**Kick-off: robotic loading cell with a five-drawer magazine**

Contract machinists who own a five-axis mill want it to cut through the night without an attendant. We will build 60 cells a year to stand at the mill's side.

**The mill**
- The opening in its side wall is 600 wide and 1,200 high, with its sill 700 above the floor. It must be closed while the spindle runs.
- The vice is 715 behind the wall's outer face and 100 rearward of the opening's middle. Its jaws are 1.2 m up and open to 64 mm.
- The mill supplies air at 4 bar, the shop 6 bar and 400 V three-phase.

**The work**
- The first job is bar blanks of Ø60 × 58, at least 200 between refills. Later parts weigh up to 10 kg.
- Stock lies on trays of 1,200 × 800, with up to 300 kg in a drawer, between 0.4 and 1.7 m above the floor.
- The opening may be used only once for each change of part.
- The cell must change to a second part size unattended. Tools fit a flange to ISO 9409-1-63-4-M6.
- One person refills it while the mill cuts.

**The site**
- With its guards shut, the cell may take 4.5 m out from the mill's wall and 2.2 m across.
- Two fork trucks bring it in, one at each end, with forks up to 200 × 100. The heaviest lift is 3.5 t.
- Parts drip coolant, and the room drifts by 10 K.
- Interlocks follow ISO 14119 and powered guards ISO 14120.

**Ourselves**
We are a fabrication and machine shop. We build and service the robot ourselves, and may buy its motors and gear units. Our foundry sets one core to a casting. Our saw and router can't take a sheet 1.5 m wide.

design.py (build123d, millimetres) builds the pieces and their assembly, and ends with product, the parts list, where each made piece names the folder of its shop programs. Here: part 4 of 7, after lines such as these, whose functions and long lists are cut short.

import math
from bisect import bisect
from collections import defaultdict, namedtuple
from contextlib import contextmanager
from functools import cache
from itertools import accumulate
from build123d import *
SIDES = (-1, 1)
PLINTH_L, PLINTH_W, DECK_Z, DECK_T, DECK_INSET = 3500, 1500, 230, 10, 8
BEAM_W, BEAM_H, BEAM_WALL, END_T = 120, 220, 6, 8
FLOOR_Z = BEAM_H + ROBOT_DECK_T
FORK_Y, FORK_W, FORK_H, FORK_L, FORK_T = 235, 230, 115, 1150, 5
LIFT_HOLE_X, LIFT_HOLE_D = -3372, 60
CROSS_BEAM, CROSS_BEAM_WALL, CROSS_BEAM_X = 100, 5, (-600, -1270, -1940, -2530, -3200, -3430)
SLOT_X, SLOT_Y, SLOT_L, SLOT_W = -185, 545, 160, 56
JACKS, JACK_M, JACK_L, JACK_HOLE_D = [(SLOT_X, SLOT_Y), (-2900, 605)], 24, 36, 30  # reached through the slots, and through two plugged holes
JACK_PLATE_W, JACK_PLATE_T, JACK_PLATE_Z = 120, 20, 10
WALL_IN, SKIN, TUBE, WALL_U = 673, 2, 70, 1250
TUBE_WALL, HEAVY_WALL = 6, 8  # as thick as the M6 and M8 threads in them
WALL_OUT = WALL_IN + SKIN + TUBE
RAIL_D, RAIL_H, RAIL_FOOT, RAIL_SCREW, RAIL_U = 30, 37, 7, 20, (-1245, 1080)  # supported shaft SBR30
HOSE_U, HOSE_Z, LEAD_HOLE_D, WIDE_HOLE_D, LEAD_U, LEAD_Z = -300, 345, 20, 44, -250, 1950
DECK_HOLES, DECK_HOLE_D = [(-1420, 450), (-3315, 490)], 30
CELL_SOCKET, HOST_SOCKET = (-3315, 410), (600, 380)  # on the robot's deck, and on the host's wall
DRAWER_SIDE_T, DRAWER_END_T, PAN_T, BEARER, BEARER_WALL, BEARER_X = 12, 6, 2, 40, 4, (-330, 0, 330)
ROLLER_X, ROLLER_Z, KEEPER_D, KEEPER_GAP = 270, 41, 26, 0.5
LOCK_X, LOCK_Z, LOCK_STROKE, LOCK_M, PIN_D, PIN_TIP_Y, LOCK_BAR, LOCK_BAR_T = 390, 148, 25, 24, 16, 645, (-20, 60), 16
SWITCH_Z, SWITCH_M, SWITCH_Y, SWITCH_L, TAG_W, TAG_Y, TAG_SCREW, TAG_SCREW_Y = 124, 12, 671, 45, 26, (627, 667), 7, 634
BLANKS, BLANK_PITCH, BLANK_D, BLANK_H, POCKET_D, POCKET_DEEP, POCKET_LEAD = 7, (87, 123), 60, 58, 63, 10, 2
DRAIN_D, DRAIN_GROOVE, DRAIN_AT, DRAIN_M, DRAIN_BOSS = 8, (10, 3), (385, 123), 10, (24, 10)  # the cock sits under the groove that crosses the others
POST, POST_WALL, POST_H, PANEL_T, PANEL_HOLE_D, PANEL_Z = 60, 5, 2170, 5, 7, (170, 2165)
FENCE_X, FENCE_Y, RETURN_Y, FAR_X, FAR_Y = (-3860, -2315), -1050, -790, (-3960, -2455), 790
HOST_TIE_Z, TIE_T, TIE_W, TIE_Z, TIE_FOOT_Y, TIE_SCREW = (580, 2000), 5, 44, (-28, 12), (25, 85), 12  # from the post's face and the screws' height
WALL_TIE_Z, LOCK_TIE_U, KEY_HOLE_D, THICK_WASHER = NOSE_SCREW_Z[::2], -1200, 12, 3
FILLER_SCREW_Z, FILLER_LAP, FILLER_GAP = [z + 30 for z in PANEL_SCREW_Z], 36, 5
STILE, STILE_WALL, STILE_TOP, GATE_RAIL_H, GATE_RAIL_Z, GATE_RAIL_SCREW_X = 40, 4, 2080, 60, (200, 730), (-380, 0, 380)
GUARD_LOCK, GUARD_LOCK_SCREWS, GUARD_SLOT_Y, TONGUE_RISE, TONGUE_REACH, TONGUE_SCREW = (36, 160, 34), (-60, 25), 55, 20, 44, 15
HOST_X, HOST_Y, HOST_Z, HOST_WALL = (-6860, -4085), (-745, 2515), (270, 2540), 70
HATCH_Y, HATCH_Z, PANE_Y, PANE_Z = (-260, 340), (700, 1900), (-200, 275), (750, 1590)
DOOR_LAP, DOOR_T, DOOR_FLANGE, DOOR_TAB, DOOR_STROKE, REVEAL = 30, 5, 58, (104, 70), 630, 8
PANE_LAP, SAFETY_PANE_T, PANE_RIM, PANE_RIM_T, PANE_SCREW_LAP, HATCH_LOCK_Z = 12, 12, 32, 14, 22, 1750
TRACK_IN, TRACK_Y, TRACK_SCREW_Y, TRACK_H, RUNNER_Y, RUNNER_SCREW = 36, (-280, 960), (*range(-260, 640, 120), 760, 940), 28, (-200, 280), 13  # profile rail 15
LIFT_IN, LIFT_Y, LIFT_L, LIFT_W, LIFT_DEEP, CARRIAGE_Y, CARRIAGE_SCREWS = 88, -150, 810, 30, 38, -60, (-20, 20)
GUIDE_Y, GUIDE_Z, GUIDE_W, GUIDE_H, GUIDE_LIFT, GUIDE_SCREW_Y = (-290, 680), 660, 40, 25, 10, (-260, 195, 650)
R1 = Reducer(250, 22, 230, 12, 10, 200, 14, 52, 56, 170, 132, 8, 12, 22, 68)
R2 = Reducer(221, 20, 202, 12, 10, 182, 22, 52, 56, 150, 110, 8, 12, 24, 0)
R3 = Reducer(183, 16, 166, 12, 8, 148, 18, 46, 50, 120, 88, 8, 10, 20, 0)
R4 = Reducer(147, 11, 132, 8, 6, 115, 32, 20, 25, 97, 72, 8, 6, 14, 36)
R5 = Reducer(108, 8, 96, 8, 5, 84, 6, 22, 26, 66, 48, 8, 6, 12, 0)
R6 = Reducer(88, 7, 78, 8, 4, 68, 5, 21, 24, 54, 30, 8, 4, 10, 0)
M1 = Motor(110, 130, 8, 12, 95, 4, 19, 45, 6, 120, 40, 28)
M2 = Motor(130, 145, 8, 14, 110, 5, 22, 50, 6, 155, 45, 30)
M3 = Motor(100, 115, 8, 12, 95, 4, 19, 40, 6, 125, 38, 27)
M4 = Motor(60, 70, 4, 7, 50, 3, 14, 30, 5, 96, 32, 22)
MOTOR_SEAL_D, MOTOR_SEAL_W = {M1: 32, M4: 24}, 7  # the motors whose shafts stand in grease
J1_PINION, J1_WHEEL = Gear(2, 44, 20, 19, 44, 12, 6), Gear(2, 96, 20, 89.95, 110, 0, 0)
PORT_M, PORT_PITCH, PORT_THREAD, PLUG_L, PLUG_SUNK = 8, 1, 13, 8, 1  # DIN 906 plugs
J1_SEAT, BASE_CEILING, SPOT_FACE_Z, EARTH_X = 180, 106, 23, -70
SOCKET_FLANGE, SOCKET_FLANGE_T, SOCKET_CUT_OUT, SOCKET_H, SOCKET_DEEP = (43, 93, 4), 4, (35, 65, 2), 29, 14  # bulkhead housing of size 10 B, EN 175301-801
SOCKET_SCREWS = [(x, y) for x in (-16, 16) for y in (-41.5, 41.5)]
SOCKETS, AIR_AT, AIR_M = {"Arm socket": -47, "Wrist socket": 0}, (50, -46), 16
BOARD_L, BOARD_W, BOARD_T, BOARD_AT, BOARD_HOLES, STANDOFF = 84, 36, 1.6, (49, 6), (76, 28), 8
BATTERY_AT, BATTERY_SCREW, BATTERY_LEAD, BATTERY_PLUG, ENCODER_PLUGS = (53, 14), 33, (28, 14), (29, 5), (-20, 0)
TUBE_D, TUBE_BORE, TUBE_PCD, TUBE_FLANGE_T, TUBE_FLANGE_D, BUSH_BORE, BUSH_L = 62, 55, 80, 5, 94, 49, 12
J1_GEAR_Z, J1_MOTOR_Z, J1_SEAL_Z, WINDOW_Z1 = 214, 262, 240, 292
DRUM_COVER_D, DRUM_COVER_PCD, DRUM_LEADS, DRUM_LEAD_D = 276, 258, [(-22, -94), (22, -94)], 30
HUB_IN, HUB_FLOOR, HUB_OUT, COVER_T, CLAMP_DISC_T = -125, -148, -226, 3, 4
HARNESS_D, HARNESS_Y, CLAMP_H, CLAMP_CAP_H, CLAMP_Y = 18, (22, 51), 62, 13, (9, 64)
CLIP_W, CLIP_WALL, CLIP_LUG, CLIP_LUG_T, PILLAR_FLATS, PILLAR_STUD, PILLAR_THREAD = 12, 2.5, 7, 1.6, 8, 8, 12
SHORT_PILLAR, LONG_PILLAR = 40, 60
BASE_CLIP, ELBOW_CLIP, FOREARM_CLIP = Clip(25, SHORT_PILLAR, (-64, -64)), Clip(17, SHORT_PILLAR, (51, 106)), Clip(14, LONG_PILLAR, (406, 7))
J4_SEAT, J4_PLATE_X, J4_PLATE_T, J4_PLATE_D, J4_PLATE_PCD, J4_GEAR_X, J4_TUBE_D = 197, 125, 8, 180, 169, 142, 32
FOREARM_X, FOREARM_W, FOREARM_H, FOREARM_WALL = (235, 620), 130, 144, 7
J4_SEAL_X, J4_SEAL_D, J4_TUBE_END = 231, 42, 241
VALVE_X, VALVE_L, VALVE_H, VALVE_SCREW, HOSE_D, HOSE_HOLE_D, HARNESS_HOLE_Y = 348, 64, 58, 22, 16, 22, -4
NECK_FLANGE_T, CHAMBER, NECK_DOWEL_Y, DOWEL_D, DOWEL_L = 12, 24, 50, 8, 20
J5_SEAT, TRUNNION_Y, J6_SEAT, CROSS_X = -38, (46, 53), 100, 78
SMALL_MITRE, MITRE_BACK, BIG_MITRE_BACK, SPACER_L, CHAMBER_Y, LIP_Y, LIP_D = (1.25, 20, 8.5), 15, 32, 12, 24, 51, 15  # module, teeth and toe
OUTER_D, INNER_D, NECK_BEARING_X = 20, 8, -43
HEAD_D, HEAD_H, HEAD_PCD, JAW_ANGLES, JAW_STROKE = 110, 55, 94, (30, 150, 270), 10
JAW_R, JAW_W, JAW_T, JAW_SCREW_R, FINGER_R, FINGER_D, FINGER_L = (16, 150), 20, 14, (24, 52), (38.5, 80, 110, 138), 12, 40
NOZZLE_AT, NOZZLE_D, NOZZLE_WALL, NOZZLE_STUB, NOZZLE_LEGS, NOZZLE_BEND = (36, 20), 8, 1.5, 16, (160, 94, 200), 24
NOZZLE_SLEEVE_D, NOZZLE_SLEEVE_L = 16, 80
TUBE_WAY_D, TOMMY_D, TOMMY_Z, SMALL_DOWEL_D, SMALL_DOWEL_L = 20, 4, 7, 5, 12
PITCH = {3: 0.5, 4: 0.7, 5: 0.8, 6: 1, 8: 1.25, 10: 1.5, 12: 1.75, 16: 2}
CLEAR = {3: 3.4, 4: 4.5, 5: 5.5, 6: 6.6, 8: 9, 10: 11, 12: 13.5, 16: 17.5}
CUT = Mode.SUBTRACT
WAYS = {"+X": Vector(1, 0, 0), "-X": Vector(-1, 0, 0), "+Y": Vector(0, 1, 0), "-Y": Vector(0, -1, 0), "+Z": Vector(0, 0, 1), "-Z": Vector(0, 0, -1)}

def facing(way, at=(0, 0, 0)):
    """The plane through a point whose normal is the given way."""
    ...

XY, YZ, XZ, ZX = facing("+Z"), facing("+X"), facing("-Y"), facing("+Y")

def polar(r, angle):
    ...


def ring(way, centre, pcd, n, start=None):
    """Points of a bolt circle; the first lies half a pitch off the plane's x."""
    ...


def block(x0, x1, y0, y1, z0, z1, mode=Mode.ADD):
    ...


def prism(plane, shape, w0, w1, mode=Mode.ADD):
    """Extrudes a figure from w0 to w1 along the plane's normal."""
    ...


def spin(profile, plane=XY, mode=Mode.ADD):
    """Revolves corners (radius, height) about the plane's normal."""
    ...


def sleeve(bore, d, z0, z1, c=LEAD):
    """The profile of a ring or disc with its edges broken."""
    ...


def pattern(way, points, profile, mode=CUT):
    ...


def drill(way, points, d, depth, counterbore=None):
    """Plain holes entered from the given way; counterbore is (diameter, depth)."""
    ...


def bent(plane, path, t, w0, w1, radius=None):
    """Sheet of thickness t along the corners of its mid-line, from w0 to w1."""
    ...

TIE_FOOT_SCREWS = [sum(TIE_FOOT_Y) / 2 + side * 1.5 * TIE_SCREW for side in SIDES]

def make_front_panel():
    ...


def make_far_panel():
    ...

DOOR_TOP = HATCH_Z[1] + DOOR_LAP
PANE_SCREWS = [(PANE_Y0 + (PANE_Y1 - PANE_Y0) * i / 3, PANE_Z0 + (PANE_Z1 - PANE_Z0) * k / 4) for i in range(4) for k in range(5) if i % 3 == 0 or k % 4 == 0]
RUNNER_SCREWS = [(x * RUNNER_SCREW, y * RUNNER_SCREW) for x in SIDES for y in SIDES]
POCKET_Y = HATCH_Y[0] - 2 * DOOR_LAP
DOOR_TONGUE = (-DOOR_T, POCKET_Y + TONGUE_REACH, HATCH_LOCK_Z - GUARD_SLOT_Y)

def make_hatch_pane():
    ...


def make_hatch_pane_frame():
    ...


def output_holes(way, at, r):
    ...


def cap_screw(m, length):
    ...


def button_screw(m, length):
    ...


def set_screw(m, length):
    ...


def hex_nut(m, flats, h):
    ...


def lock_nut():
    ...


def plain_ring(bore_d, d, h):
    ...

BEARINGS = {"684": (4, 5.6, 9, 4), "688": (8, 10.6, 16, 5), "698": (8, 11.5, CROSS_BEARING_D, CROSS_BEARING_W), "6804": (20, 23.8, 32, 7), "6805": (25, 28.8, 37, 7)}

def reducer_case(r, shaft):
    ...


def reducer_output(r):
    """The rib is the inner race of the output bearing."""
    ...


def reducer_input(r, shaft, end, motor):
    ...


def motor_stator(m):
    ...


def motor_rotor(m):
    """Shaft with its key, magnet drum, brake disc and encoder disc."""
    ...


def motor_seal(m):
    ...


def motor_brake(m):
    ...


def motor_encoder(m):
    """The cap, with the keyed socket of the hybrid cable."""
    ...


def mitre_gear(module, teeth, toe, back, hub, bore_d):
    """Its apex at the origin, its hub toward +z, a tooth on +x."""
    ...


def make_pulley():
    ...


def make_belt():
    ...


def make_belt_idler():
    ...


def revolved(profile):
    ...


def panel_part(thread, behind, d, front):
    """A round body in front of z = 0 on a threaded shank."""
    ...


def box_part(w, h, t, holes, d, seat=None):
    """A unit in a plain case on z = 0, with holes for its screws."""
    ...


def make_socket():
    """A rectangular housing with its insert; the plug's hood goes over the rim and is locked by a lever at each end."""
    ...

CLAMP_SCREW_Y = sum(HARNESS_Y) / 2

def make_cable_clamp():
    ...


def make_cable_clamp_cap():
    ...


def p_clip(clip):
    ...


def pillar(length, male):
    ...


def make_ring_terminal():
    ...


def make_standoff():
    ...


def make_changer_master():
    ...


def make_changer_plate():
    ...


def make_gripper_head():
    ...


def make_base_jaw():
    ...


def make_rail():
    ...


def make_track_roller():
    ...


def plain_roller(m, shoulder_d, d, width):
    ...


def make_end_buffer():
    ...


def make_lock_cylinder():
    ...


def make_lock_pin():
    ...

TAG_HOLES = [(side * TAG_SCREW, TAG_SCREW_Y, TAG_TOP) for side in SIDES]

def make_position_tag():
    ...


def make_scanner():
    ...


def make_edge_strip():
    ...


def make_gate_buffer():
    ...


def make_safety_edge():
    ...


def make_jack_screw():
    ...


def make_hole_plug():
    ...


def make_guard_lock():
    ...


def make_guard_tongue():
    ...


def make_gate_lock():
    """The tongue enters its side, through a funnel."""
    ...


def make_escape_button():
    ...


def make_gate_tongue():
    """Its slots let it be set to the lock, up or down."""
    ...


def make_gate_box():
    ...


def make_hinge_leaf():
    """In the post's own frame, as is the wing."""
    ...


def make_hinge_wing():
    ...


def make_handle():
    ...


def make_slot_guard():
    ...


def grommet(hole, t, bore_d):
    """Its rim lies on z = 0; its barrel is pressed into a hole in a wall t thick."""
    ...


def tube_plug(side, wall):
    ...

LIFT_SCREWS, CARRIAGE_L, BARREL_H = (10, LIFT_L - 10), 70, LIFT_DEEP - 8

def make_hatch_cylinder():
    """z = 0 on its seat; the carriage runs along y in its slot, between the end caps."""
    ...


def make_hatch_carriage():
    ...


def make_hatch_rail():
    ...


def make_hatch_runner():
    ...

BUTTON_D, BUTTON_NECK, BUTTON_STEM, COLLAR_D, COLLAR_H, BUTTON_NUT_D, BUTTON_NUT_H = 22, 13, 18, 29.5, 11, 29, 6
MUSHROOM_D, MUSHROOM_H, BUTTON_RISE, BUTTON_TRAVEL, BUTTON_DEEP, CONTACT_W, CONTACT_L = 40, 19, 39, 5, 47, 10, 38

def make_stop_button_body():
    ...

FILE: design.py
def make_stop_button_head():
    r, stem, under, arrows = MUSHROOM_D / 2, BUTTON_STEM / 2, BUTTON_RISE - MUSHROOM_H, 7.6
    with BuildPart() as head:
        spin([(0, COLLAR_H - 0.8), (stem, COLLAR_H - 0.8), (stem, under), (r, under, 1.5), (r, BUTTON_RISE, MUSHROOM_H / 2), (0, BUTTON_RISE)])
        with BuildSketch(XY.offset(BUTTON_RISE)):  # arrows that show the way to turn
            for a in (0, 120, 240):
                SlotArc(CenterArc((0, 0), arrows, a, 60), 1.4)
                with Locations(Pos(*polar(arrows, a)) * Rot(0, 0, a + 30)):
                    RegularPolygon(2.8, 3)
        extrude(amount=-0.7, mode=CUT)
    return head.part


def make_stop_button_nut():
    with BuildPart() as nut:
        spin(sleeve(BUTTON_D, BUTTON_NUT_D, -SKIN - BUTTON_NUT_H, -SKIN, 0.3))
        drill("+Z", ring("+Z", (0, 0, -SKIN), BUTTON_NUT_D, 12, 0), 3, BUTTON_NUT_H)
    return nut.part


def make_stop_button_contacts():
    with BuildPart() as contacts:
        prism(XY, (COLLAR_D, COLLAR_D, 2), -BUTTON_NECK - 6, -BUTTON_NECK)
        for x in (-CONTACT_W / 2, CONTACT_W / 2):
            prism(facing("+Z", (x, 0, 0)), (CONTACT_W - 0.3, CONTACT_L, 0), -BUTTON_DEEP, -BUTTON_NECK - 6)
            for side in SIDES:
                prism(facing("+Z", (x, side * CONTACT_L / 2, 8 - BUTTON_DEEP)), (4.5, 12, 0), -2, 2, CUT)  # the wire goes in here
            drill("-Z", [(x, side * (CONTACT_L / 2 - 5), -BUTTON_DEEP) for side in SIDES], 6.5, 1)  # terminal screws
    return contacts.part



(HX0, HX1), (HY0, HY1), (HZ0, HZ1) = HOST_X, HOST_Y, HOST_Z
HOST_IN = HX1 - HOST_WALL
DOOR_X, FRONT_IN, WORK_BACK, WORK_LEFT, WORK_TOP, WORK_FLOOR = (-5740, -4660), -630, 700, -5800, 2400, 600
TABLE, VICE_X, TANK_Y, CONVEYOR_Y = (-5000, 140), -4800, (-700, 480), (-690, -320)
DOOR_FACE, LIFT_Z, TRACK_Z = HX1 - REVEAL - 1, DOOR_TOP + LIFT_DEEP, DOOR_TOP + TRACK_H
LIFT_X, TRACK_X, GUIDE_X, HATCH_LOCK_X = DOOR_FACE - LIFT_IN, DOOR_FACE - TRACK_IN, DOOR_FACE - DOOR_T - 0.5, DOOR_FACE - DOOR_T - TONGUE_RISE
LIFT_HOLES = [(LIFT_X, LIFT_Y + y, LIFT_Z) for y in LIFT_SCREWS]
TRACK_HOLES = [(TRACK_X, y, TRACK_Z) for y in TRACK_SCREW_Y]

HATCH_LOCK_HOLES = [(HATCH_LOCK_X, POCKET_Y, HATCH_LOCK_Z - z) for z in GUARD_LOCK_SCREWS]
HOST_SOCKET_SEAT = facing("+X", (HX1, *HOST_SOCKET))
HOST_SOCKET_HOLES = [HOST_SOCKET_SEAT.from_local_coords(p) for p in SOCKET_SCREWS]
GUIDE_HOLES = [(GUIDE_X - GUIDE_W / 2, y, GUIDE_Z) for y in GUIDE_SCREW_Y]
TIE_HOLES = {name: [(HX1, face + side * y, z) for y in TIE_FOOT_SCREWS for z in HOST_TIE_Z] for name, face, side in (("near", RETURN_Y + POST / 2, 1), ("far", FAR_Y - POST / 2, -1))}
FILLER_HOLES = [(HX1 - FILLER_LAP / 2, HY0, z) for z in FILLER_SCREW_Z]
REGULATOR, REGULATOR_AT, REGULATOR_SCREW, REGULATOR_SEAT = (60, 70, 75), (600, WORK_TOP - 60), 25, 8  # on the wall's inner face
REGULATOR_HOLES = [(HOST_IN, REGULATOR_AT[0], REGULATOR_AT[1] + side * REGULATOR_SCREW) for side in SIDES]
HOST_THREADS = [("+Z", GUIDE_HOLES, 6, 16), ("-Z", LIFT_HOLES, 6, 16), ("-Z", TRACK_HOLES, 4, 12), ("+Y", HATCH_LOCK_HOLES, 5, 12), ("+X", HOST_SOCKET_HOLES, 4, 10),
                ("+X", TIE_HOLES["near"] + TIE_HOLES["far"], 6, 16), ("-Y", FILLER_HOLES, 5, 12), ("-X", REGULATOR_HOLES, 5, 12)]


def groove(y0, y1, z0, z1):
    block(HX1 - 3, HX1, y0 - 3, y1 + 3, z0 - 3, z1 + 3, CUT)


def heads(way, points, d=14):
    """Round heads of screws and plugs."""
    pattern(way, points, [(0, 0), (d / 2, 0), (d / 2, 4, 3), (0, 4)], Mode.ADD)


def make_host_enclosure():
    with BuildPart() as guard:
        block(HX0, HX1, HY0, HY1, HZ0, HZ1)
        block(HX0 + 20, HOST_IN, FRONT_IN, HY1 - 20, HZ0, HZ1 - 30, CUT)
        block(HX0 + 70, HOST_IN, FRONT_IN, HY1 - 70, HZ0, HZ1, CUT)
        prism(XY, [(DOOR_X[0] - 50, HY0), (DOOR_X[0], HY0 + 45), (DOOR_X[0], FRONT_IN), (DOOR_X[1], FRONT_IN), (DOOR_X[1], HY0)], HZ0, HZ1, CUT)
        for y in (600, 1550):
            block(HX0, HX0 + 70, y - 30, y + 30, HZ0, HZ1)
        for x in (HX0 + 60, -6200, -5590, -4750):
            block(x - 40, x + 40, HY1 - (40 if x == -6200 else 70), HY1, WORK_TOP - 20 if x > -6000 else HZ0, HZ1)
        block(HX0, HX0 + 35, FRONT_IN, HY1, HZ1 - 170, HZ1 - 130)
        for x in (-5590, -4750):  # brackets over the rear cabinet
            block(x - 30, x + 30, HY1 - 130, HY1 - 70, WORK_TOP - 20, HZ1)
            block(x - 70, x + 70, HY1 - 150, HY1 - 70, WORK_TOP - 20, WORK_TOP - 12)
        for y in (600, 1550):  # seams and screws of the rim
            block(HX0, HX0 + 70, y - 3, y + 3, HZ1 - 3, HZ1, CUT)
        block(-6203, -6197, HY1 - 70, HY1, HZ1 - 3, HZ1, CUT)
        heads("+Z", [(HX0 + 35, y, HZ1) for y in range(-480, 2500, 490)] + [(x, HY1 - 35, HZ1) for x in (-6740, -6160, -5590, -4750, HOST_IN + 35)] + [(HOST_IN + 35, 2090, HZ1)])
        block(HOST_IN, HX1, *HATCH_Y, *HATCH_Z, CUT)
        block(HOST_IN, HX1 - REVEAL, POCKET_Y, HATCH_Y[1] + DOOR_STROKE + 2 * DOOR_LAP, GUIDE_Z, TRACK_Z, CUT)
        block(HOST_IN, HX1 - REVEAL, POCKET_Y - 250, POCKET_Y, DOOR_TOP - DOOR_LAP, TRACK_Z, CUT)  # room to draw the rail out
        block(LIFT_X - LIFT_W, HOST_IN, LIFT_Y, LIFT_Y + LIFT_L, LIFT_Z, LIFT_Z + 30)  # lintel
        prism(HOST_SOCKET_SEAT, SOCKET_CUT_OUT, -HOST_WALL, 0, CUT)
        block(HX1, HX1 + 45, -440, HATCH_Y[0] - 2, HATCH_Z[0], 1725)
        for y in (1395, 1930):
            groove(y, y, HZ0, 2415)
        groove(1395, HY1, 2415, 2415)
        groove(1395, 1930, 895, 895)
        groove(-555, -555, HZ0, HZ1)
        block(HX1 - 12, HX1, 1590, 1700, 1620, 1675, CUT)
        block(HX1 - 4, HX1, 2170, 2350, 1375, 1455, CUT)
        drill("+X", [(HX1 - 4, 2200, 1440)], 22, 6)  # locks of the side and front panels
        drill("-Y", [(DOOR_X[0] - 20, HY0, 1000)], 22, 45)
        spin([(124, -3), (132, -3), (132, 0), (124, 0)], facing("+X", (HX1, 14, 2200)), CUT)
        for holes in HOST_THREADS:
            drill(*holes)
    return guard.part


def make_host_bed():
    with BuildPart() as bed:
        block(HX0 + 60, HX1 - 30, TANK_Y[1] + 20, HY1 - 40, 0, HZ0)
        block(HX0 + 80, HOST_IN, FRONT_IN, HY1 - 80, HZ0, WORK_FLOOR)
        block(-5560, -4700, WORK_BACK + 20, 1800, WORK_FLOOR, 1950)
        block(-5310, -4820, 1400, 1790, 1950, 2200)
        block(-4940, -4820, 1210, 1400, 1950, 2200)
    return bed.part


def make_host_lining():
    with BuildPart() as lining:
        block(-6100, HOST_IN, WORK_BACK, WORK_BACK + 20, WORK_FLOOR, WORK_TOP)
        block(-5440, -4930, WORK_BACK, WORK_BACK + 20, 1450, WORK_TOP, CUT)
        block(-6000, WORK_LEFT, FRONT_IN, 490, 1480, WORK_TOP)
        block(-6100, -5900, FRONT_IN, WORK_BACK, WORK_FLOOR, 1480)
        block(-5900, -5700, FRONT_IN, 250, 1330, 1380)
        block(-5900, -5600, FRONT_IN, 350, WORK_FLOOR, 820)
        block(-6240, -6100, FRONT_IN, 880, 2200, 2230)
        for x in (-6260, -6340):
            block(x - 20, x + 20, FRONT_IN, 880, WORK_TOP - 40, WORK_TOP)
        block(-6400, -6360, FRONT_IN, 260, WORK_TOP - 40, WORK_TOP)
        block(-6360, -6240, 860, 880, 2200, WORK_TOP)
        block(HX0 + 72, -6240, 640, 660, 1900, WORK_TOP - 40)
        block(-5490, -4950, 800, 1385, 1950, WORK_TOP)
        block(-5470, -4970, 800, 1260, 1950, WORK_TOP, CUT)
        block(-5470, -4970, 1260, 1385, 1950, WORK_TOP - 20, CUT)
        block(-4970, -4900, WORK_BACK + 20, 810, 1950, WORK_TOP)
        block(-5650, HOST_IN, 2000, HY1 - 80, WORK_FLOOR, WORK_TOP - 20)
        block(-4848, -4842, 2000, 2003, WORK_FLOOR, WORK_TOP, CUT)  # seam and locks of the rear cabinet
        block(-4848, -4842, 2000, HY1, WORK_TOP - 23, WORK_TOP, CUT)
        drill("-Y", [(x, 2000, 2300) for x in (-5550, -4880)], 18, 6)
        block(-5650, -5600, WORK_BACK + 20, 2000, WORK_FLOOR, WORK_FLOOR + 40)
        heads("+Z", [(-4880, 2140, WORK_TOP - 20), (-4660, 2400, WORK_TOP - 20), (-5900, 90, WORK_TOP)])
        heads("+X", [(WORK_LEFT, y, z) for y, z in ((15, 1905), (-45, 1905), (-235, 1850), (-350, 1670), (-240, 1570))] + [(-5900, 190, 955)], 20)
        heads("+X", [(WORK_LEFT, -145, 1735), (WORK_LEFT, -190, 1635)], 50)
        drill("+X", [(-5900, 120, 865)], 36, 20)
        prism(XY, [(-5900, -130), (-5560, -100), (-5450, -30), (-5470, 20), (-5560, -10), (-5900, -20)], 1400, 1430)  # the tool changer's arm
    return lining.part


def make_host_ram_cover():
    with BuildPart() as cover:
        bent(XY, [(-5420, 620), (-5420, 320), (-5310, 215), (-5110, 215), (-5000, 320), (-5000, 505), (-4950, 505), (-4950, 620)], 6, 1750, 3060)
    return cover.part


def make_host_ram():
    with BuildPart() as ram:
        block(-5417, -5003, 330, WORK_BACK + 20, 1600, 1950)
        spin([(0, 1280), (45, 1280), (100, 1400), (100, 1600), (0, 1600)], facing("+Z", (-5210, 440, 0)))
    return ram.part


def make_host_table():
    x, y = TABLE
    with BuildPart() as table:
        spin([(0, WORK_FLOOR), (260, WORK_FLOOR), (260, 950), (375, 950), (375, 1040), (0, 1040)], facing("+Z", (x, y, 0)))
        for k in range(-2, 3):
            block(x - 380, x + 380, y + 100 * k - 7, y + 100 * k + 7, 1020, 1040, CUT)
        block(VICE_X - 130, VICE_X + 130, y - 60, y + 60, 1040, 1200)
        block(VICE_X - BLANK_D / 2 - 2, VICE_X + BLANK_D / 2 + 2, y - 60, y + 60, 1175, 1200, CUT)
    return table.part


def make_host_door():
    x0, x1 = DOOR_X
    with BuildPart() as door:
        block(x0, x1, -680, FRONT_IN, 680, 2500)
        block(x0 + 130, x1 - 60, -680, FRONT_IN, 815, 2395, CUT)
        block(x0, x1, -690, FRONT_IN - 10, HZ0, 630)
        block(x0, x1, -660, FRONT_IN - 10, 630, 680)
        prism(XZ, [(x0 - 90, 2540), (x0 + 50, 2540), (x0 + 50, 1700), (x0 - 10, 1700), (x0 - 90, 1830)], -HY0, 15 - HY0)
        block(x0, x0 + 50, HY0, -680, 1700, 2540)
        prism(XZ, [(x1, 2535), (x1 + 170, 2535), (x1 + 490, 2430, 30), (x1 + 490, 1050, 30), (x1, 1050)], -HY0, 25 - HY0)
        block(x1 - 40, x1, HY0 - 25, -680, 1050, 2500)
        prism(YZ, [(HY0, 140), (-830, 170), (-890, 360), (-890, 1000), (HY0, 1000)], x1 - 80, x1 + 120)
        block(x1 - 80, x1, HY0, -690, HZ0, 630)
        prism(facing("+Z", (x1 - 65, -790, 0)), 30, 1030, 1650)  # handle
        for z in (1030, 1620):
            block(x1 - 85, x1 - 45, -810, -680, z, z + 40)
    return door.part


def make_host_window():
    with BuildPart() as glass:
        block(DOOR_X[0] + 130, DOOR_X[1] - 60, -660, -650, 815, 2395)
    return glass.part


def make_host_panel():
    x = DOOR_X[1]
    with BuildPart() as panel:
        prism(YZ, [(-1060, 1090), (-1015, 1080), (-895, 1660), (-940, 1670)], x, x + 650)
        block(x + 40, x + 120, -1040, -890, 900, 990)
        prism(YZ, [(-1058, 1125), (-1049, 1123), (-940, 1650), (-949, 1652)], x + 20, x + 630, CUT)  # the screen, in its bezel
        block(x + 40, x + 400, -1035, -1010, 930, 970)
        for u in (220, 370):
            block(x + u, x + u + 30, -1045, -1010, 930, 1100)
        prism(YZ, [(-1200, 905), (-1200, 925), (-1020, 960), (-1020, 930)], x + 40, x + 500)
        prism(YZ, [(-1188, 923), (-1188, 930), (-1050, 957), (-1050, 950)], x + 52, x + 488, CUT)  # the keyboard's tray
    return panel.part


CONVEYOR_TOP = [(-6950, HZ0), (-7640, 1590), (-8330, 1590)]


def make_host_conveyor():
    y0, y1 = CONVEYOR_Y
    with BuildPart() as conveyor:
        block(-7560, HX1, *TANK_Y, 40, HZ0)
        prism(XZ, CONVEYOR_TOP + [(-8330, 1470), (-8460, 1470), (-8460, 1000), (-7960, 1000), (-7960, 1230), (-7855, 1230), (-7340, HZ0)], -y1, -y0)
        block(-8450, -7950, y0 - 30, y0, 1200, 1470)
        block(-7950, -7890, y0 - 24, y0, 1385, 1415)  # chain tensioner
        prism(XZ, CONVEYOR_TOP + [(-8330, 1555), (-7660, 1555), (-6990, HZ0)], -y0, 10 - y0)  # flange under the cover
        prism(XZ, [(-8180, 1250), (-8180, 1670), (-7480, 1670), (-7380, 1560), (-7380, 1250), (-6900, HZ0), (-7250, HZ0), (-7750, 1250)], 20, -y1)
        block(-8180, -7480, y1, y1 + 4, 1627, 1633, CUT)  # the filter's lid, with its screw and vents
        block(-7384, -7380, y1, 20, 1537, 1543, CUT)
        heads("+Z", [(-7960, -30, 1670)])
        for y in range(-240, 0, 40):
            block(-7386, -7380, y - 8, y + 8, 1280, 1330, CUT)
        for x, y in ((-7440, y0), (-7335, y1 + 20)):  # lifting eyes
            block(x - 110, x - 30, y - 10, y, 1215, 1285)
            spin([(25, 0), (48, 0), (48, 10), (25, 10)], facing("-Y", (x, y, 1250)))
        block(HX1, HX1 + 25, -480, TANK_Y[1], 235, 245)  # the tank's rim
        for x, y in CASTORS:
            block(x - 90, x + 90, y - 45, y + 45, 125, 140)
            block(x - 20, x + 20, y - 30, y - 20, 45, 125)
    return conveyor.part


CASTORS = [(-4000, -420), (-4000, 400), (-7630, -650), (-7630, 400)]


def make_host_castor():
    with BuildPart() as wheel:
        spin(sleeve(0, 110, -20, 20, 4))
        for z in (-20, 12):
            spin([(14, z), (38, z), (38, z + 8), (14, z + 8)], mode=CUT)
    return wheel.part


def make_host_conveyor_cover():
    with BuildPart() as cover:
        prism(XZ, CONVEYOR_TOP + [(-8330, 1610), (-7625, 1610, 40), (-6925, HZ0)], -CONVEYOR_Y[1], -CONVEYOR_Y[0])
        foot, slope = Vector(-6925, 0, HZ0), Vector(-7625 + 6925, 0, 1610 - HZ0).normalized()
        for y in (CONVEYOR_Y[0] + 20, CONVEYOR_Y[1] - 20):  # screws
            for along in range(180, 1400, 330):
                prism(Plane(foot + slope * along + Vector(0, y, 0), z_dir=(slope.Z, 0, -slope.X)), 14, -2, 4)
    return cover.part


def make_host_tank_cover():
    with BuildPart() as cover:
        block(-7550, -7360, *CONVEYOR_Y, HZ0, HZ0 + 6)
    return cover.part


def make_host_skirt():
    with BuildPart() as skirt:
        block(-8460, -7960, *CONVEYOR_Y, 590, 1000)
        block(-8450, -7960, CONVEYOR_Y[0] + 10, CONVEYOR_Y[1] - 10, 590, 990, CUT)
        block(-8266, -8254, *CONVEYOR_Y, 590, 940, CUT)
        drill("-Y", [(-8260, CONVEYOR_Y[0], 945)], 36, CONVEYOR_Y[1] - CONVEYOR_Y[0])
    return skirt.part


def make_host_conveyor_motor():
    with BuildPart() as motor:
        prism(facing("+Z", (-8540, -370, 0)), (160, 140, 40), 1300, 1850)
        prism(facing("+Z", (-8540, -460, 0)), (120, 70, 8), 1560, 1850)  # terminal box
        spin([(25, -8), (55, -8), (55, 0), (25, 0)], facing("+Z", (-8540, -370, 1850)), CUT)  # the fan's intake
    return motor.part


# What each piece is

pieces, shapes = {}, {}
NAVY, GREY, WHITE, BLACK, SLATE, TEAL = "#0a1f52 paint", "#c6c6c4 paint", "#ececec paint", "#1c1c1e paint", "#1f2c3c paint", "#0aa0bb paint"
S235, DC01, ALU, ALU_SHEET, A356, IRON, C45, CRMO = "mild steel S235", "steel DC01", "aluminium 6061-T6", "aluminium 5052-H32", "aluminium A356", "ductile iron", "steel C45", "alloy steel 42CrMo4"


def thread(male, d, start, end, pitch=None):
    return {"male": male, "d": d, "pitch": pitch or PITCH[d], "from": list(start), "to": list(end)}


def shank(d, length, pitch=None):
    return [thread(True, d, (0, 0, 0), (0, 0, -length), pitch)]


def tapped(way, points, d, depth):
    return [thread(False, d, Vector(p), Vector(p) - WAYS[way] * depth) for p in points]


def made(material, finish, *names, **more):
    for name in names:
        folder = name.lower().replace(" ", "_")
        pieces[name] = {"folder": folder, "material": material, "finish": finish, **more}
        shapes[name] = globals()["make_" + folder]


def bought(name, sold_as, shape, finish=None, grams=None, **more):
    pieces[name] = {"bought": sold_as, **{k: v for k, v in dict(finish=finish, grams=grams).items() if v}, **more}
    shapes[name] = shape


made(S235, NAVY, "Side beam", "End plate", "Fork channel", "Cross beam", "Jack plate", "Deck", "Robot deck", "Drawer end", "Drawer side", "Bearer", "Locator", "Lock block", "Store stop", "Buffer lug", "Pull eye", "Fascia", "Drain boss")
made(DC01, NAVY, "Wall cap", "Drip pan")
made(S235, GREY, "Nose post", "Left nose post", "End post", "Middle post", "Sill", "Waist tube", "Upper post", "Head tube", "Lock bar", "Hood rail", "Near tie", "Far tie")
made(DC01, GREY, "Far inner skin", "Near inner skin", "Inner gable", "Near inner gable", "Side panel", "Tail panel", "Gable panel", "Kick panel", "Partition")
made(DC01, WHITE, "Hood", "Cross bar")
made(S235, WHITE, "Wall bracket")
made(S235, "#8e8e8e paint", "Window frame")
made("PC", "#12a0a8 plastic", "Window pane")
made("PC", "clear", "Left return panel", "Right return panel", "Near filler", "Far filler")
made("HDPE", "#dcdcdc plastic", "Tray")
made("free-cutting steel 11SMnPb30", WHITE, "Stop pin")
made(S235, SLATE, "Leg", "Bridge beam", "Leg brace", "Pedestal foot", "Slotted foot", "Bridge plate", "Park plate", "Park post", "Park shelf")
made(S235, SLATE, "Fence post", "Left return post", "Right return post", "Gate post", "Lock post", "Gate stile", "Gate rail")
made(S235, "zinc steel", "Post spigot")
made(S235, TEAL, "Hatch door")
made("acetal (POM)", "black plastic", "Hatch guide", "Cable disc", "Cable disc cap")
made(IRON, BLACK, "Arm base")
made(IRON, WHITE, "Turret")
made(A356, WHITE, "Lower arm", "Elbow", "Forearm")
made(A356, BLACK, "Neck", "Wrist body")
made(ALU_SHEET, WHITE, "Drum cover", "Shoulder cover", "Elbow hub cover", "Elbow back cover", "Forearm lid")
made(ALU_SHEET, BLACK, "Cheek lid", "Connector plate")
made(ALU, BLACK, "Belt cheek", "Wrist motor plate")
made(ALU, "#2e2438 paint", "Wrist dome")
made(ALU, WHITE, "Forearm hub", "Gripper block")
made(ALU, "aluminium", "J4 motor plate")
made(ALU, "#6a1a66 paint", "Top jaw", threads=tapped("+Z", [(FINGER_R[0], 0, JAW_T)], 8, JAW_T))
made(C45, "blackened steel", "Finger", threads=[thread(True, 8, (0, 0, -2.5), (0, 0, -12))])
made(C45, "blackened steel", "Tool flange", "Cable tube", "Shoulder clamp disc", "Elbow clamp disc")
made("case-hardening steel 16MnCr5", "steel", "J1 pinion", "J1 wheel", "J4 pinion", "J4 wheel", "Wrist pinion", "Outer shaft gear", "Inner shaft gear")
made(CRMO, "steel", "Outer shaft", "Inner shaft", "Cross shaft", "Bearing spacer")
made("stainless steel 304", "stainless steel", "J4 cable tube")
made("copper", "copper", "Nozzle")
made("FR4", "green", "Battery board")

for axis, r, sold_as, grams, shaft, end, keyed in (
        ("J1", R1, "hollow cycloidal reducer, size 100C, 61 to 1, 980 N m, with angular-contact output bearings and seals", 16500, 90, J1_SEAT - J1_GEAR_Z - J1_WHEEL.width, None),
        ("J2", R2, "cycloidal reducer, size 125N, 121 to 1, 1225 N m, with angular-contact output bearings and seals", 13900, 40, -46, M2),
        ("J3", R3, "cycloidal reducer, size 60N, 121 to 1, 600 N m, with angular-contact output bearings and seals", 8100, 30, -43, M3),
        ("J4", R4, "hollow high-torque strain wave reducer, size 32, 50 to 1, 99 N m, sealed, with crossed roller output bearing", 3200, 48, J4_GEAR_X - 2 - J4_SEAT, None),
        ("J5", R5, "high-torque strain wave reducer, size 25, 80 to 1, 82 N m, sealed, with crossed roller output bearing", 1200, 12, J5_SEAT + 15, None),
        ("J6", R6, "high-torque strain wave reducer, size 20, 50 to 1, 33 N m, sealed, with crossed roller output bearing", 700, 8, -14, None)):
    bought(f"{axis} reducer case", sold_as, lambda r=r, shaft=shaft: reducer_case(r, shaft), "steel", 0.45 * grams)
    bought(f"{axis} reducer output", sold_as, lambda r=r: reducer_output(r), "blackened steel", 0.25 * grams, threads=tapped("+Z", output_holes("+Z", (0, 0, r.out_z), r), r.out_m, r.out_deep))
    bought(f"{axis} reducer input", sold_as, lambda a=(r, shaft, end, keyed): reducer_input(*a), "steel", 0.3 * grams)
for name, m, rating, grams in (("J1", M1, "1.8 kW 5.7 N m", 7600), ("J2", M2, "2.5 kW 12 N m", 13100), ("J3", M3, "1.2 kW 5.7 N m", 6000), ("Wrist", M4, "0.6 kW 1.91 N m", 2200)):
    sold_as = f"AC servo motor, {m.side} flange, 400 V {rating}, {6000 if m is M4 else 4500} rpm at most, with thermal protector, 24 V spring brake and 20 bit multi-turn absolute encoder"
    if m in MOTOR_SEAL_D:
        sold_as += ", and a radial shaft seal in its flange"
        bought(f"{name} motor seal", sold_as, lambda m=m: motor_seal(m), "black rubber", 6, material="rubber NBR")
    for part, shape, finish, share in (("stator", motor_stator, BLACK, 0.58), ("rotor", motor_rotor, "steel", 0.22), ("brake", motor_brake, BLACK, 0.17), ("encoder", motor_encoder, "#b01820 plastic", 0.03)):
        bought(f"{name} motor {part}", sold_as, lambda shape=shape, m=m: shape(m), finish, round(share * grams))
for size, (d, race, outside, width) in BEARINGS.items():
    sold_as = f"BEARING {size}" + " C4" * (size == "688")  # both rings of the 688 are pressed, which takes 0.01 of its 0.014 to 0.029 of clearance
    bought(f"Bearing {size} inner ring", sold_as, lambda a=(d, race, width): plain_ring(*a))
    bought(f"Bearing {size} outer ring", sold_as, lambda a=(race + 0.4, outside, width): plain_ring(*a))
for axis, size in (("J1", (TUBE_D, 80, 8)), ("J2", (40, 55, 8)), ("J3", (30, 47, 8)), ("J4", (J4_TUBE_D, J4_SEAL_D, 7))):
    bought(f"{axis} lip seal", "radial shaft seal %d x %d x %d" % size, lambda a=size: plain_ring(*a), "black rubber", 20, material="rubber NBR")
for size in ((LEAD_HOLE_D, TUBE_WALL, 17), (HOSE_HOLE_D, FOREARM_WALL, HOSE_D), (DECK_HOLE_D, DECK_T, 25), (WIDE_HOLE_D, COVER_T, 39), (LIFT_HOLE_D, BEAM_WALL, 52)):
    bought(f"Grommet {size[0]}", "rubber grommet for a hole of %d in a wall of %d, bore %d" % size, lambda a=size: grommet(*a), "black rubber", size[0] // 4, material="rubber NBR")
bought("Split grommet", "split rubber grommet for a hole of 30 in a wall of 3, bore 9.5", lambda: grommet(DRUM_LEAD_D, COVER_T, 9.5), "black rubber", 6, material="rubber NBR")
bought("Tube bush", f"push-in end bush for a tube with a bore of {TUBE_BORE}", lambda: grommet(TUBE_BORE, BUSH_L, BUSH_BORE), "black plastic", 8, material="PA6")
bought("Neck plug", "sealing end cap 35 x 7", lambda: revolved(sleeve(0, 35, 0, 7)), "black rubber", 8, material="rubber NBR")
bought("Small mitre gear", "mitre gear, module 1.25, 20 teeth, bore 8 P7, hardened", lambda: mitre_gear(*SMALL_MITRE, MITRE_BACK, 10.6, 7.98), "steel", 11)
bought("Outer shaft mitre gear", "mitre gear, module 1.5, 28 teeth, bore 20 P7, hardened", lambda: mitre_gear(1.5, 28, MITRE_BACK, -NECK_BEARING_X - 7, 23.8, 19.97), "steel", 47)
bought("J5 mitre gear", "mitre gear, module 1.5, 28 teeth, bore 12 P7, hardened", lambda: mitre_gear(1.5, 28, MITRE_BACK, BIG_MITRE_BACK - 0.5, 22, 11.975), "steel", 65)
bought("Pulley", "toothed pulley with one flange, pitch 3, 30 teeth, 12 wide, D-bore 8 H7", make_pulley, "aluminium", 19)
bought("Belt", "timing belt HTD 3M, 9 wide, endless, 252 long", make_belt, "black rubber", 6, material="rubber CR")
bought("Belt idler", "eccentric belt idler 20 x 11, throw 2.5, on two sealed ball bearings", make_belt_idler, "steel", 22)
bought("Pulley washer", "large or penny washer ISO7093 M4, 12 x 1, zinc steel", lambda: plain_ring(4.3, 12, 1), "zinc steel", 0.8)
bought("Grease plug", "taper screw plug DIN906 M8x1, steel, hexagon socket 4", lambda: set_screw(PORT_M, PLUG_L), "blackened steel", 2.5, threads=shank(PORT_M, PLUG_L, PORT_PITCH))
bought("Small dowel", f"ISO2338 {SMALL_DOWEL_D}x{SMALL_DOWEL_L}", lambda: revolved(sleeve(0, SMALL_DOWEL_D, 0, SMALL_DOWEL_L, 0.5)))
bought("Dowel", "ISO2338 6x12", lambda: revolved(sleeve(0, 6, 0, 12, 0.6)))
bought("Long dowel", f"ISO2338 {DOWEL_D}x{DOWEL_L}", lambda: revolved(sleeve(0, DOWEL_D, 0, DOWEL_L, 0.8)))
bought("Lock nut M8", "ISO7040 M8", lock_nut)
bought("Thick washer", "thick washer DIN7349 M6, 17 x 3, zinc steel", lambda: plain_ring(6.4, 17, THICK_WASHER), "zinc steel", 4.6)
bought("Large washer", "large or penny washer ISO7093 M5, 15 x 1, zinc steel", lambda: plain_ring(5.3, 15, 1), "zinc steel", 1.2)
bought("Earth terminal", "ring lug for an M5 screw, crimped on a lead of 2.5 mm2", make_ring_terminal, "tin", 0.9, material="copper, tinned")
bought("Nut M6", "ISO4032 M6", lambda: hex_nut(6, 10, 5.2))
bought("Panel nut", "panel nut M22 x 1.5", lambda: hex_nut(22, 27, 5), "black plastic", 4, threads=[thread(False, 22, (0, 0, 0), (0, 0, 5), 1.5)])
TWIN_CLAMP = "stand-off twin cable clamp 18, split, with cap and M5 insert"
bought("Cable clamp", TWIN_CLAMP, make_cable_clamp, "black plastic", 60, material="PP", threads=tapped("+Z", [(0, CLAMP_SCREW_Y, CLAMP_H)], 5, 14))
bought("Cable clamp cap", TWIN_CLAMP, make_cable_clamp_cap, "black plastic", 12, material="PP")
for name, clip in (("Base clip", BASE_CLIP), ("Elbow clip", ELBOW_CLIP), ("Forearm clip", FOREARM_CLIP)):
    bought(name, f"rubber-lined P-clip DIN3016-1, {clip.size} x {CLIP_W}, for M5, zinc steel", lambda clip=clip: p_clip(clip), "zinc steel", clip.size // 2)
bought("Short pillar", f"hexagon standoff M5 x {SHORT_PILLAR}, male and female, zinc steel", lambda: pillar(SHORT_PILLAR, True), "zinc steel", 17, threads=shank(5, PILLAR_STUD) + tapped("+Z", [(0, 0, SHORT_PILLAR)], 5, PILLAR_THREAD))
bought("Long pillar", f"hexagon standoff M5 x {LONG_PILLAR}, female at both ends, zinc steel", lambda: pillar(LONG_PILLAR, False), "zinc steel", 22, threads=tapped("-Z", [(0, 0, 0)], 5, PILLAR_THREAD) + tapped("+Z", [(0, 0, LONG_PILLAR)], 5, PILLAR_THREAD))
bought("Standoff", "hexagon standoff M3 x 8, male and female", make_standoff, "brass", 1.6, threads=shank(3, 5) + tapped("+Z", [(0, 0, STANDOFF)], 3, 7))
SOCKET = "keyed rectangular panel socket, size 10 B, with earth contact and "
bought("Arm socket", SOCKET + "three modules: 12 motor poles 400 V 16 A, 12 brake poles 24 V, 25 screened encoder poles", make_socket, "#9a9c9e paint", 190)
bought("Wrist socket", SOCKET + "three modules: 12 motor poles 400 V 10 A, 17 brake and valve poles 24 V, 25 screened encoder poles", make_socket, "#9a9c9e paint", 190)
bought("Cell socket", SOCKET + "24 poles for 24 V and a safe fieldbus", make_socket, "#9a9c9e paint", 170)
bought("Air inlet", "bulkhead push-in fitting M16, G1/4", lambda: panel_part(AIR_M, 14, 22, 20), "brass", 35, threads=shank(AIR_M, 14, 1.5))
bought("Battery box", "battery box with four C cells, 6 V", lambda: box_part(58, 78, 58, [(0, side * BATTERY_SCREW) for side in SIDES], CLEAR[4], 6), "black plastic", 340)
bought("Valve block", "valve block, three 5/2 and one 3/2 solenoid valves, 24 V 1 W each", lambda: valve_block(), "aluminium", 260, threads=tapped("+Z", [(side * VALVE_SCREW, 0, 0) for side in SIDES], 4, 10))
bought("Valve island", "valve island, ten solenoid valves, with safe fieldbus inputs, 24 V 15 W", lambda: box_part(90, 220, 70, [(0, side * 90) for side in SIDES], CLEAR[6], 8), "aluminium", 1900)
bought("Air unit", "air service unit G1/4 with dump valve, filter-regulator and pressure switch, 6 bar", lambda: box_part(70, 150, 130, [(0, side * 30) for side in SIDES], CLEAR[6], 8), "aluminium", 1200)
CHANGER = "tool changer, size 20, ball lock, with air ports"
bought("Changer master", CHANGER, make_changer_master, BLACK, 550)
bought("Changer plate", CHANGER, make_changer_plate, BLACK, 380)
HEAD = "three-jaw gripper with air cylinder, size 110, 10 a jaw, 1000 N at 6 bar, wedge drive with holding spring and switches"
bought("Gripper head", HEAD, make_gripper_head, "#a8a018 paint", 1250)
bought("Base jaw", HEAD, make_base_jaw, "steel", 90, threads=tapped("+Z", [(r, 0, HEAD_H + 2) for r in JAW_SCREW_R], 5, 11))
bought("Air fitting", "push-in fitting M10 x 1 with blanking plug, spare", lambda: panel_part(10, 10, 18, 16), "#1e9632 plastic", 12, threads=shank(10, 10, 1))
bought("Rail", "supported hardened shaft SBR30, 2325 long", make_rail, "steel", 17000)

bought("Track roller", "grooved stud track roller for a 30 shaft, M12", make_track_roller, "steel", 480, threads=shank(12, DRAWER_SIDE_T))
bought("Plain roller", "stud track roller 52, M12", lambda: plain_roller(12, 24, 2 * ROLLER_Z - RAIL_D, 24), "steel", 450, threads=shank(12, DRAWER_SIDE_T))
bought("Keeper roller", "stud track roller 26, M10", lambda: plain_roller(10, 18, KEEPER_D, 12), "steel", 75, threads=shank(10, DRAWER_SIDE_T))
bought("End buffer", "rubber buffer mount 40 x 40 M8, stud 23 mm and tapped hole", make_end_buffer, "black rubber", 100, threads=shank(8, 23))  # 130 N/mm: two stop a full drawer from 0.3 m/s in 12 mm
bought("Drawer knob", "knob 40 with stud M6", lambda: panel_part(6, DRAWER_END_T, 40, 36), "#9a9a96 plastic", 45, threads=shank(6, DRAWER_END_T))
bought("Drain cock", "drain cock M10 x 1, short", lambda: panel_part(DRAIN_M, 8, 18, 24), "brass", 40, threads=shank(DRAIN_M, 8, 1))
LOCK = "air cylinder with a hardened locking pin of 16, M24 x 1.5, bore 25, stroke 25, spring-extended, with throttle and 24 V switch"
bought("Lock cylinder", LOCK, make_lock_cylinder, "nickel", 190, threads=shank(LOCK_M, LOCK_BAR_T, 1.5))
bought("Lock pin", LOCK, make_lock_pin, "steel", 110)
bought("Position switch", "coded safety proximity switch M12 x 1, 24 V, two channels, range 6", lambda: revolved(sleeve(0, SWITCH_M, 0, SWITCH_L)), "nickel", 25, threads=[thread(True, SWITCH_M, (0, 0, 0), (0, 0, SWITCH_L), 1)])
bought("Position tag", "coded tag for a safety proximity switch, with two M4 inserts", make_position_tag, "black plastic", 28, threads=tapped("+Z", TAG_HOLES, 4, 12))
bought("Request button", "lit push button 22 mm, 24 V, with plug", lambda: panel_part(22, 24, 28, 3), "stainless steel", 30, threads=shank(22, 24, 1.5))
bought("Scanner", "safety laser scanner, 3 m field over 275 degrees, 24 V 4 W, two safe outputs", make_scanner, "#e0b000 plastic", 670)
bought("Edge strip", "self-adhesive rubber buffer strip 12 x 6, 1318 long", make_edge_strip, "#b08a50 plastic", 110, material="rubber EPDM")
bought("Gate buffer", "self-adhesive rubber corner guard 50 x 50 x 6, 100 long", make_gate_buffer, "black rubber", 65, material="rubber EPDM")
bought("Safety edge", "pressure-sensitive safety edge 25 x 28 on a self-adhesive rail, 1318 long, 24 V, 15 of overtravel", make_safety_edge, "black rubber", 480, material="rubber EPDM")
bought("Jack screw", "hollow levelling screw M24 x 1.5, for an M12 floor anchor", make_jack_screw, "zinc steel", 85, threads=shank(JACK_M, JACK_L, 1.5))
bought("Hole plug", "push-in plug for a hole of 30", make_hole_plug, "#b8b8b4 plastic", 3, material="LDPE")
GUARD = "safety guard lock with tongue, spring-locked, 24 V 6 W to release, 2000 N, two channels, with escape release"
bought("Guard lock", GUARD, make_guard_lock, BLACK, 420)
bought("Guard tongue", GUARD, make_guard_tongue, "stainless steel", 90)
GATE_GUARD = "safety gate lock with funnel and slotted tongue, spring-locked, 24 V 6 W to release, 2000 N, two channels, with a push-button escape release"
bought("Gate lock", GATE_GUARD, make_gate_lock, BLACK, 560)
bought("Escape button", GATE_GUARD, make_escape_button, "red plastic", 20, material="pa6")
bought("Gate tongue", GATE_GUARD, make_gate_tongue, "stainless steel", 85)
bought("Gate box", "control station 24 V with a lit entry button, a reset button and a lock-out key switch", make_gate_box, "#9a9c9e plastic", 380)
HINGE = "steel guard door hinge 70, with a stop at 90 degrees, 40 kg each"
bought("Hinge leaf", HINGE, make_hinge_leaf, SLATE, 140)
bought("Hinge wing", HINGE, make_hinge_wing, SLATE, 120)
bought("Handle", "tubular handle 20 x 620, front mounting", make_handle, "aluminium", 380)
bought("Label holder", "self-adhesive label holder 80 x 36", lambda: box_part(80, 36, 2, [], 1), "#77777a plastic", 6)
bought("Slot guard", "edge guard for a slot 160 x 56", make_slot_guard, "#127a88 plastic", 30, material="TPE")
bought("Post cap", "square tube plug 60 x 60", lambda: tube_plug(POST, POST_WALL), "#2a3848 plastic", 25, material="LDPE")
bought("Stile cap", "square tube plug 40 x 40", lambda: tube_plug(STILE, STILE_WALL), "#2a3848 plastic", 12, material="LDPE")
STOP = "emergency stop button 22 mm, 40 mm head, twist release, 2 NC"
bought("Stop button body", STOP, make_stop_button_body, "yellow plastic", 14, material="pa6", threads=[thread(True, BUTTON_D, (0, 0, -BUTTON_NECK), (0, 0, -0.5), 1.5)])
bought("Stop button head", STOP, make_stop_button_head, "red plastic", 14, material="pa6")
bought("Stop button nut", STOP, make_stop_button_nut, "grey plastic", 4, material="pa6", threads=[thread(False, BUTTON_D, (0, 0, -SKIN - BUTTON_NUT_H), (0, 0, -SKIN), 1.5)])
bought("Stop button contacts", STOP, make_stop_button_contacts, "grey plastic", 28, material="pa6")
bought("Signal tower", "signal tower 60, three colours, 24 V 5 W", lambda: panel_part(22, 14, 60, 215), "chrome", 420, threads=shank(22, 14, 1.5))
LIFT = "rodless air cylinder, bore 16, stroke 630, with floating carriage, cushions and two 24 V switches"
bought("Hatch cylinder", LIFT, make_hatch_cylinder, "aluminium", 900)
bought("Hatch carriage", LIFT, make_hatch_carriage, "aluminium", 110, threads=tapped("+Z", [(0, y, LIFT_DEEP) for y in CARRIAGE_SCREWS], 5, 9))
bought("Hatch regulator", "twin air regulator with reverse flow, set to 3.5 bar and locked", lambda: box_part(*REGULATOR, [(0, side * REGULATOR_SCREW) for side in SIDES], CLEAR[5], REGULATOR_SEAT), "aluminium", 400)
TRACK = "profile rail and carriage 15, standard, sealed, 1240 long, two carriages of 11.4 kN"
bought("Hatch rail", TRACK, make_hatch_rail, "steel", 1800)
bought("Hatch runner", TRACK, make_hatch_runner, "steel", 180, threads=tapped("+Z", [(x, y, TRACK_H) for x, y in RUNNER_SCREWS], 4, 6))
SAFETY_WINDOW = "machine safety window to ISO 23125, 4 glass on the coolant side and 8 polycarbonate, edge-sealed in a frame with gasket"
bought("Hatch pane", SAFETY_WINDOW, make_hatch_pane, "clear", 8400, material="glass")
bought("Hatch pane frame", SAFETY_WINDOW, make_hatch_pane_frame, "aluminium", 2300)
for name, shape, grams in (("Front panel", make_front_panel, 18800), ("Far panel", make_far_panel, 18500)):  # wider than the shop's saw and router, and a laser would char them
    bought(name, f"polycarbonate guard pane, {PANEL_T} thick, sawn to size and drilled by the sheet's supplier: {name.lower()}", shape, "clear", grams, material="PC")
bought("Spacer sleeve", "round spacer M6 x 10, bore 6.4, outside 12, aluminium", lambda: plain_ring(6.4, 12, GUIDE_LIFT), "aluminium", 2)
bought("Nozzle sleeve", "round spacer M8 x 80, bore 8.2, outside 16, black nylon", lambda: plain_ring(NOZZLE_D + 0.2, NOZZLE_SLEEVE_D, NOZZLE_SLEEVE_L), "black plastic", 14, material="pa6")
bought("Tie spacer", "round spacer M6 x 13, bore 6.4, outside 20, zinc steel", lambda: plain_ring(6.4, 20, FAR_Y - POST / 2 - WALL_OUT - SKIN), "zinc steel", 29)
bought("Blank", "sawn bar blank 60 x 58", lambda: revolved(sleeve(0, BLANK_D, 0, BLANK_H, 1)), "#e010e0 paint", 1290, prop=True)
HOST = "five-axis milling machine with chip conveyor, the host"
HOST_PIECES = {"Host enclosure": (GREY, 900), "Host bed": ("#2c2c2e paint", 6200), "Host lining": ("#d8d2ca paint", 700), "Host ram cover": ("#c80010 paint", 30), "Host ram": (GREY, 450), "Host table": ("steel", 600),
               "Host door": (NAVY, 120), "Host window": ("clear", 30), "Host panel": ("#38383a paint", 25), "Host conveyor": ("#969694 paint", 500), "Host conveyor cover": ("#c80010 paint", 15),
               "Host tank cover": ("#c80010 paint", 3), "Host skirt": (BLACK, 4), "Host conveyor motor": ("#3a3a3c paint", 16)}
for name, (finish, kilograms) in HOST_PIECES.items():
    bought(name, HOST, globals()["make_" + name.lower().replace(" ", "_")], finish, 1000 * kilograms)
bought("Host castor", HOST, make_host_castor, "#e0560e plastic", 900)
pieces["Host enclosure"]["threads"] = [t for holes in HOST_THREADS for t in tapped(*holes)]


def valve_block():
    with BuildPart() as valves:
        block(-VALVE_L / 2, VALVE_L / 2, -18, 18, -VALVE_H, 0)
        drill("+Z", [(side * VALVE_SCREW, 0, 0) for side in SIDES], 4, 10)
    return valves.part


# Where each copy lies, in the order of assembly. Screws in the arm, studs, rollers and fingers are set with thread locker

places, bodies, joins, joints, couples, stops, drives, steps = defaultdict(list), defaultdict(list, ground=[]), [], [], [], [], [], [[]]
WORLD = Location()


def at(way, *point):
    return Location(facing(way, point))


def point(frame, p):
    return [round(v, 4) for v in (frame * Pos(*p)).position]


def heading(frame, way):
    v = WAYS[way] if isinstance(way, str) else Vector(way).normalized()
    return [round(c, 6) for c in (frame * Pos(v)).position - frame.position]


def copy(name, place, body="ground"):
    places[name].append(place)
    bodies[body].append(f"{name}-{len(places[name])}")
    return bodies[body][-1]


def step(copies, frame, way, travel):
    """way: the side that the copies come from, or their moves from their place outward."""
    if isinstance(way, list):
        steps[-1].append({"put": copies, "path": [[round(c * Vector(move).length, 3) for c in heading(frame, move)] for move in way]})
    else:
        steps[-1].append({"put": copies, "from": heading(frame, way), "travel": travel})


def put(name, frame, spots, way, travel=100, body="ground", join=None, to=()):
    copies = [copy(name, frame * spot, body) for spot in (spots if isinstance(spots, list) else [spots])]
    step(copies, frame, way, travel)
    joins.extend([c, other, join] for c in copies for other in to)
    return copies if isinstance(spots, list) else copies[0]


@contextmanager
def group(name, frame, way, travel):
    steps.append([])
    yield
    inside = steps.pop()
    steps[-1].append({"group": name, "steps": inside})
    step(["@" + name], frame, way, travel)


def screws(kind, m, length, frame, way, points, body="ground", then=(), clear=0):
    """then: the moves that lead out from behind other pieces, once the screws are clear of their holes."""
    name = f"{kind} screw M{m}x{length}"
    standard, shape = {"Cap": ("ISO4762", cap_screw), "Button": ("ISO7380", button_screw), "Set": ("ISO4026", set_screw)}[kind]
    bought(name, f"{standard} M{m}x{length}", lambda: shape(m, length))
    out = clear or length + 4
    return put(name, frame, [at(way, *p) for p in points], [tuple(WAYS[way] * out), *then] if then else way, out, body)


def pane_screws(frame, way, points, length=12, body="ground", then=()):
    put("Large washer", frame, [at(way, *p) for p in points], way, 20, body)
    screws("Button", 5, length, frame, way, [Vector(p) + WAYS[way] for p in points], body, then)


def grommets(hole, frame, way, points, wall, body="ground"):
    put(f"Grommet {hole}", frame, [at(way, *p) for p in points], way, 15, body, "press", [wall])


def socket(name, place, body="ground"):
    put(name, place, WORLD, "+Z", 30, body)
    screws("Cap", 4, 10, place, "+Z", [(x, y, SOCKET_FLANGE_T) for x, y in SOCKET_SCREWS], body)


def joint(name, kind, on, moves, frame, origin, way, limits=None, **more):
    joints.append({"name": name, "type": kind, "on": on, "moves": moves, "at": point(frame, origin), "axis": heading(frame, way), **({"range": list(limits)} if limits else {}), **more})


# Host and hatch
host = [copy(name, WORLD) for name in HOST_PIECES] + [copy("Host castor", at("+Y", x, y, 55)) for x, y in CASTORS]
step(host, WORLD, "+Z", 100)
socket("Cell socket", Location(HOST_SOCKET_SEAT))
HANGING, INSIDE = Rot(0, 180, 0), [(-150, 0, 0), (0, 0, 2000)]
HATCH_LOCK, OUT_OF_POCKET = at("+Y", HATCH_LOCK_X, POCKET_Y, HATCH_LOCK_Z), [(0, 0, 150), (-150, 0, 0), (0, -2000, 0)]
put("Guard lock", HATCH_LOCK, WORLD, [(0, 0, 10), *OUT_OF_POCKET])
screws("Cap", 5, 14, HATCH_LOCK, "+Z", [(0, y, 8) for y in GUARD_LOCK_SCREWS], then=OUT_OF_POCKET, clear=45)
track = [copy("Hatch rail", Pos(TRACK_X, 0, TRACK_Z) * HANGING)] + [copy("Hatch runner", Pos(TRACK_X, y, TRACK_Z) * HANGING, "hatch") for y in RUNNER_Y]
step(track, WORLD, [(0, 0, -10), (0, -275, 0), *INSIDE], 0)
screws("Cap", 4, 16, WORLD, "-Z", [(x, y, z - 9.7) for x, y, z in TRACK_HOLES], then=INSIDE, clear=40)
DOOR = Pos(DOOR_FACE, 0, 0)
with group("hatch door", WORLD, [(0, 60, 0), *INSIDE], 0):
    put("Hatch door", DOOR, WORLD, "+X", body="hatch")
    step([copy(name, DOOR, "hatch") for name in ("Hatch pane", "Hatch pane frame")], DOOR, "-X", 50)
    pane_screws(DOOR, "-X", [(-DOOR_T - PANE_RIM_T, y, z) for y, z in PANE_SCREWS], 20, "hatch")
    tongue = DOOR * Location(Plane(DOOR_TONGUE, x_dir=(0, -1, 0), z_dir=(-1, 0, 0)))
    put("Guard tongue", tongue, WORLD, "+Z", 20, "hatch")
    screws("Cap", 5, 10, tongue, "+Z", [(0, side * TONGUE_SCREW, 6) for side in SIDES], "hatch", clear=30)
screws("Cap", 4, 10, WORLD, "-Z", [(TRACK_X + x, middle + y, DOOR_TOP - DOOR_T) for middle in RUNNER_Y for x, y in RUNNER_SCREWS], "hatch", INSIDE)
lift = [copy("Hatch cylinder", Pos(LIFT_X, LIFT_Y, LIFT_Z) * HANGING), copy("Hatch carriage", Pos(LIFT_X, CARRIAGE_Y, LIFT_Z) * HANGING, "hatch")]
step(lift, WORLD, INSIDE, 0)
screws("Cap", 6, 20, WORLD, "-Z", [(x, y, z - 10) for x, y, z in LIFT_HOLES], then=INSIDE, clear=50)
screws("Cap", 5, 12, WORLD, "-Z", [(LIFT_X, CARRIAGE_Y + y, DOOR_TOP - DOOR_T) for y in CARRIAGE_SCREWS], "hatch", INSIDE)
put("Hatch regulator", WORLD, at("-X", HOST_IN, *REGULATOR_AT), INSIDE)
screws("Cap", 5, 14, WORLD, "-X", [(x - REGULATOR_SEAT, y, z) for x, y, z in REGULATOR_HOLES], then=INSIDE[1:], clear=90)
put("Spacer sleeve", WORLD, [Pos(*p) for p in GUIDE_HOLES], INSIDE)
put("Hatch guide", WORLD, Pos(GUIDE_X, 0, GUIDE_Z + GUIDE_LIFT), INSIDE)
screws("Cap", 6, 45, WORLD, "+Z", [(x, y, z + GUIDE_LIFT + GUIDE_H) for x, y, z in GUIDE_HOLES], then=INSIDE)
joint("hatch", "slide", "ground", "hatch", WORLD, (TRACK_X, sum(RUNNER_Y) / 2, TRACK_Z - 10), "+Y", (0, DOOR_STROKE))
stops += [{"joint": "hatch", "at": end, "between": lift[::-1]} for end in (0, DOOR_STROKE)]
drives.append({"joint": "hatch", "by": lift, "rated": 60, "peak": 70, "speed": 400, "brake": False})  # at 3.5 bar: 70 N and 2.6 J, within ISO 14120 for a guard without a safety edge

# Plinth: MAG fillet welds. It is levelled on four hollow jack screws, anchored through them and grouted; the anchors are site work and are left off
with group("plinth", WORLD, "+Z", 400):
    beams = put("Side beam", WORLD, [Pos(0, side * (PLINTH_W - BEAM_W) / 2, BEAM_H / 2) * Rot(90 - 90 * side, 0, 0) for side in SIDES], "+Z", 300)
    ends = [put("End plate", WORLD, at("+X", x, 0, 0), way, 50, join="weld", to=beams) for x, way in ((-END_T, "+X"), (-PLINTH_L, "-X"))]
    forks = [put("Fork channel", WORLD, Pos(x, side * FORK_Y, 0), "+Z", 300, join="weld", to=[end]) for x, end in zip((-END_T, END_T + FORK_L - PLINTH_L), ends) for side in SIDES]
    crossing = put("Cross beam", WORLD, [Pos(x, 0, BEAM_H - CROSS_BEAM / 2) for x in CROSS_BEAM_X], "+Z", 150, join="weld", to=beams)
    joins += [[fork, beam, "weld"] for pair, over in ((forks[:2], crossing[:1]), (forks[2:], crossing[3:5])) for fork in pair for beam in over]
    for k, (x, y) in enumerate(JACKS):
        for i, turn in enumerate((180, 0)):
            place = Pos(x, 0, 0) * Rot(0, 0, turn)
            put("Jack plate", place, Pos(0, 0, JACK_PLATE_Z), "+Z", 300, join="weld", to=[beams[i], forks[2 * k + i]])
            put("Jack screw", place, Pos(0, y, JACK_L), "+Z", 40)
    deck = put("Deck", WORLD, Pos(0, 0, DECK_Z), "+Z", join="weld", to=beams + crossing[:4])
    robot_deck = put("Robot deck", WORLD, Pos(0, 0, FLOOR_Z), "+Z", join="weld", to=beams + crossing[3:])
for spot, z, plate in zip(DECK_HOLES, (DECK_Z, FLOOR_Z), (deck, robot_deck)):
    grommets(DECK_HOLE_D, WORLD, "+Z", [(*spot, z)], plate)
put("Slot guard", WORLD, [Pos(SLOT_X, side * SLOT_Y, DECK_Z) for side in SIDES], "+Z", 20, join="press", to=[deck])
put("Hole plug", WORLD, [Pos(JACKS[1][0], side * JACKS[1][1], FLOOR_Z) for side in SIDES], "+Z", 20, join="press", to=[robot_deck])
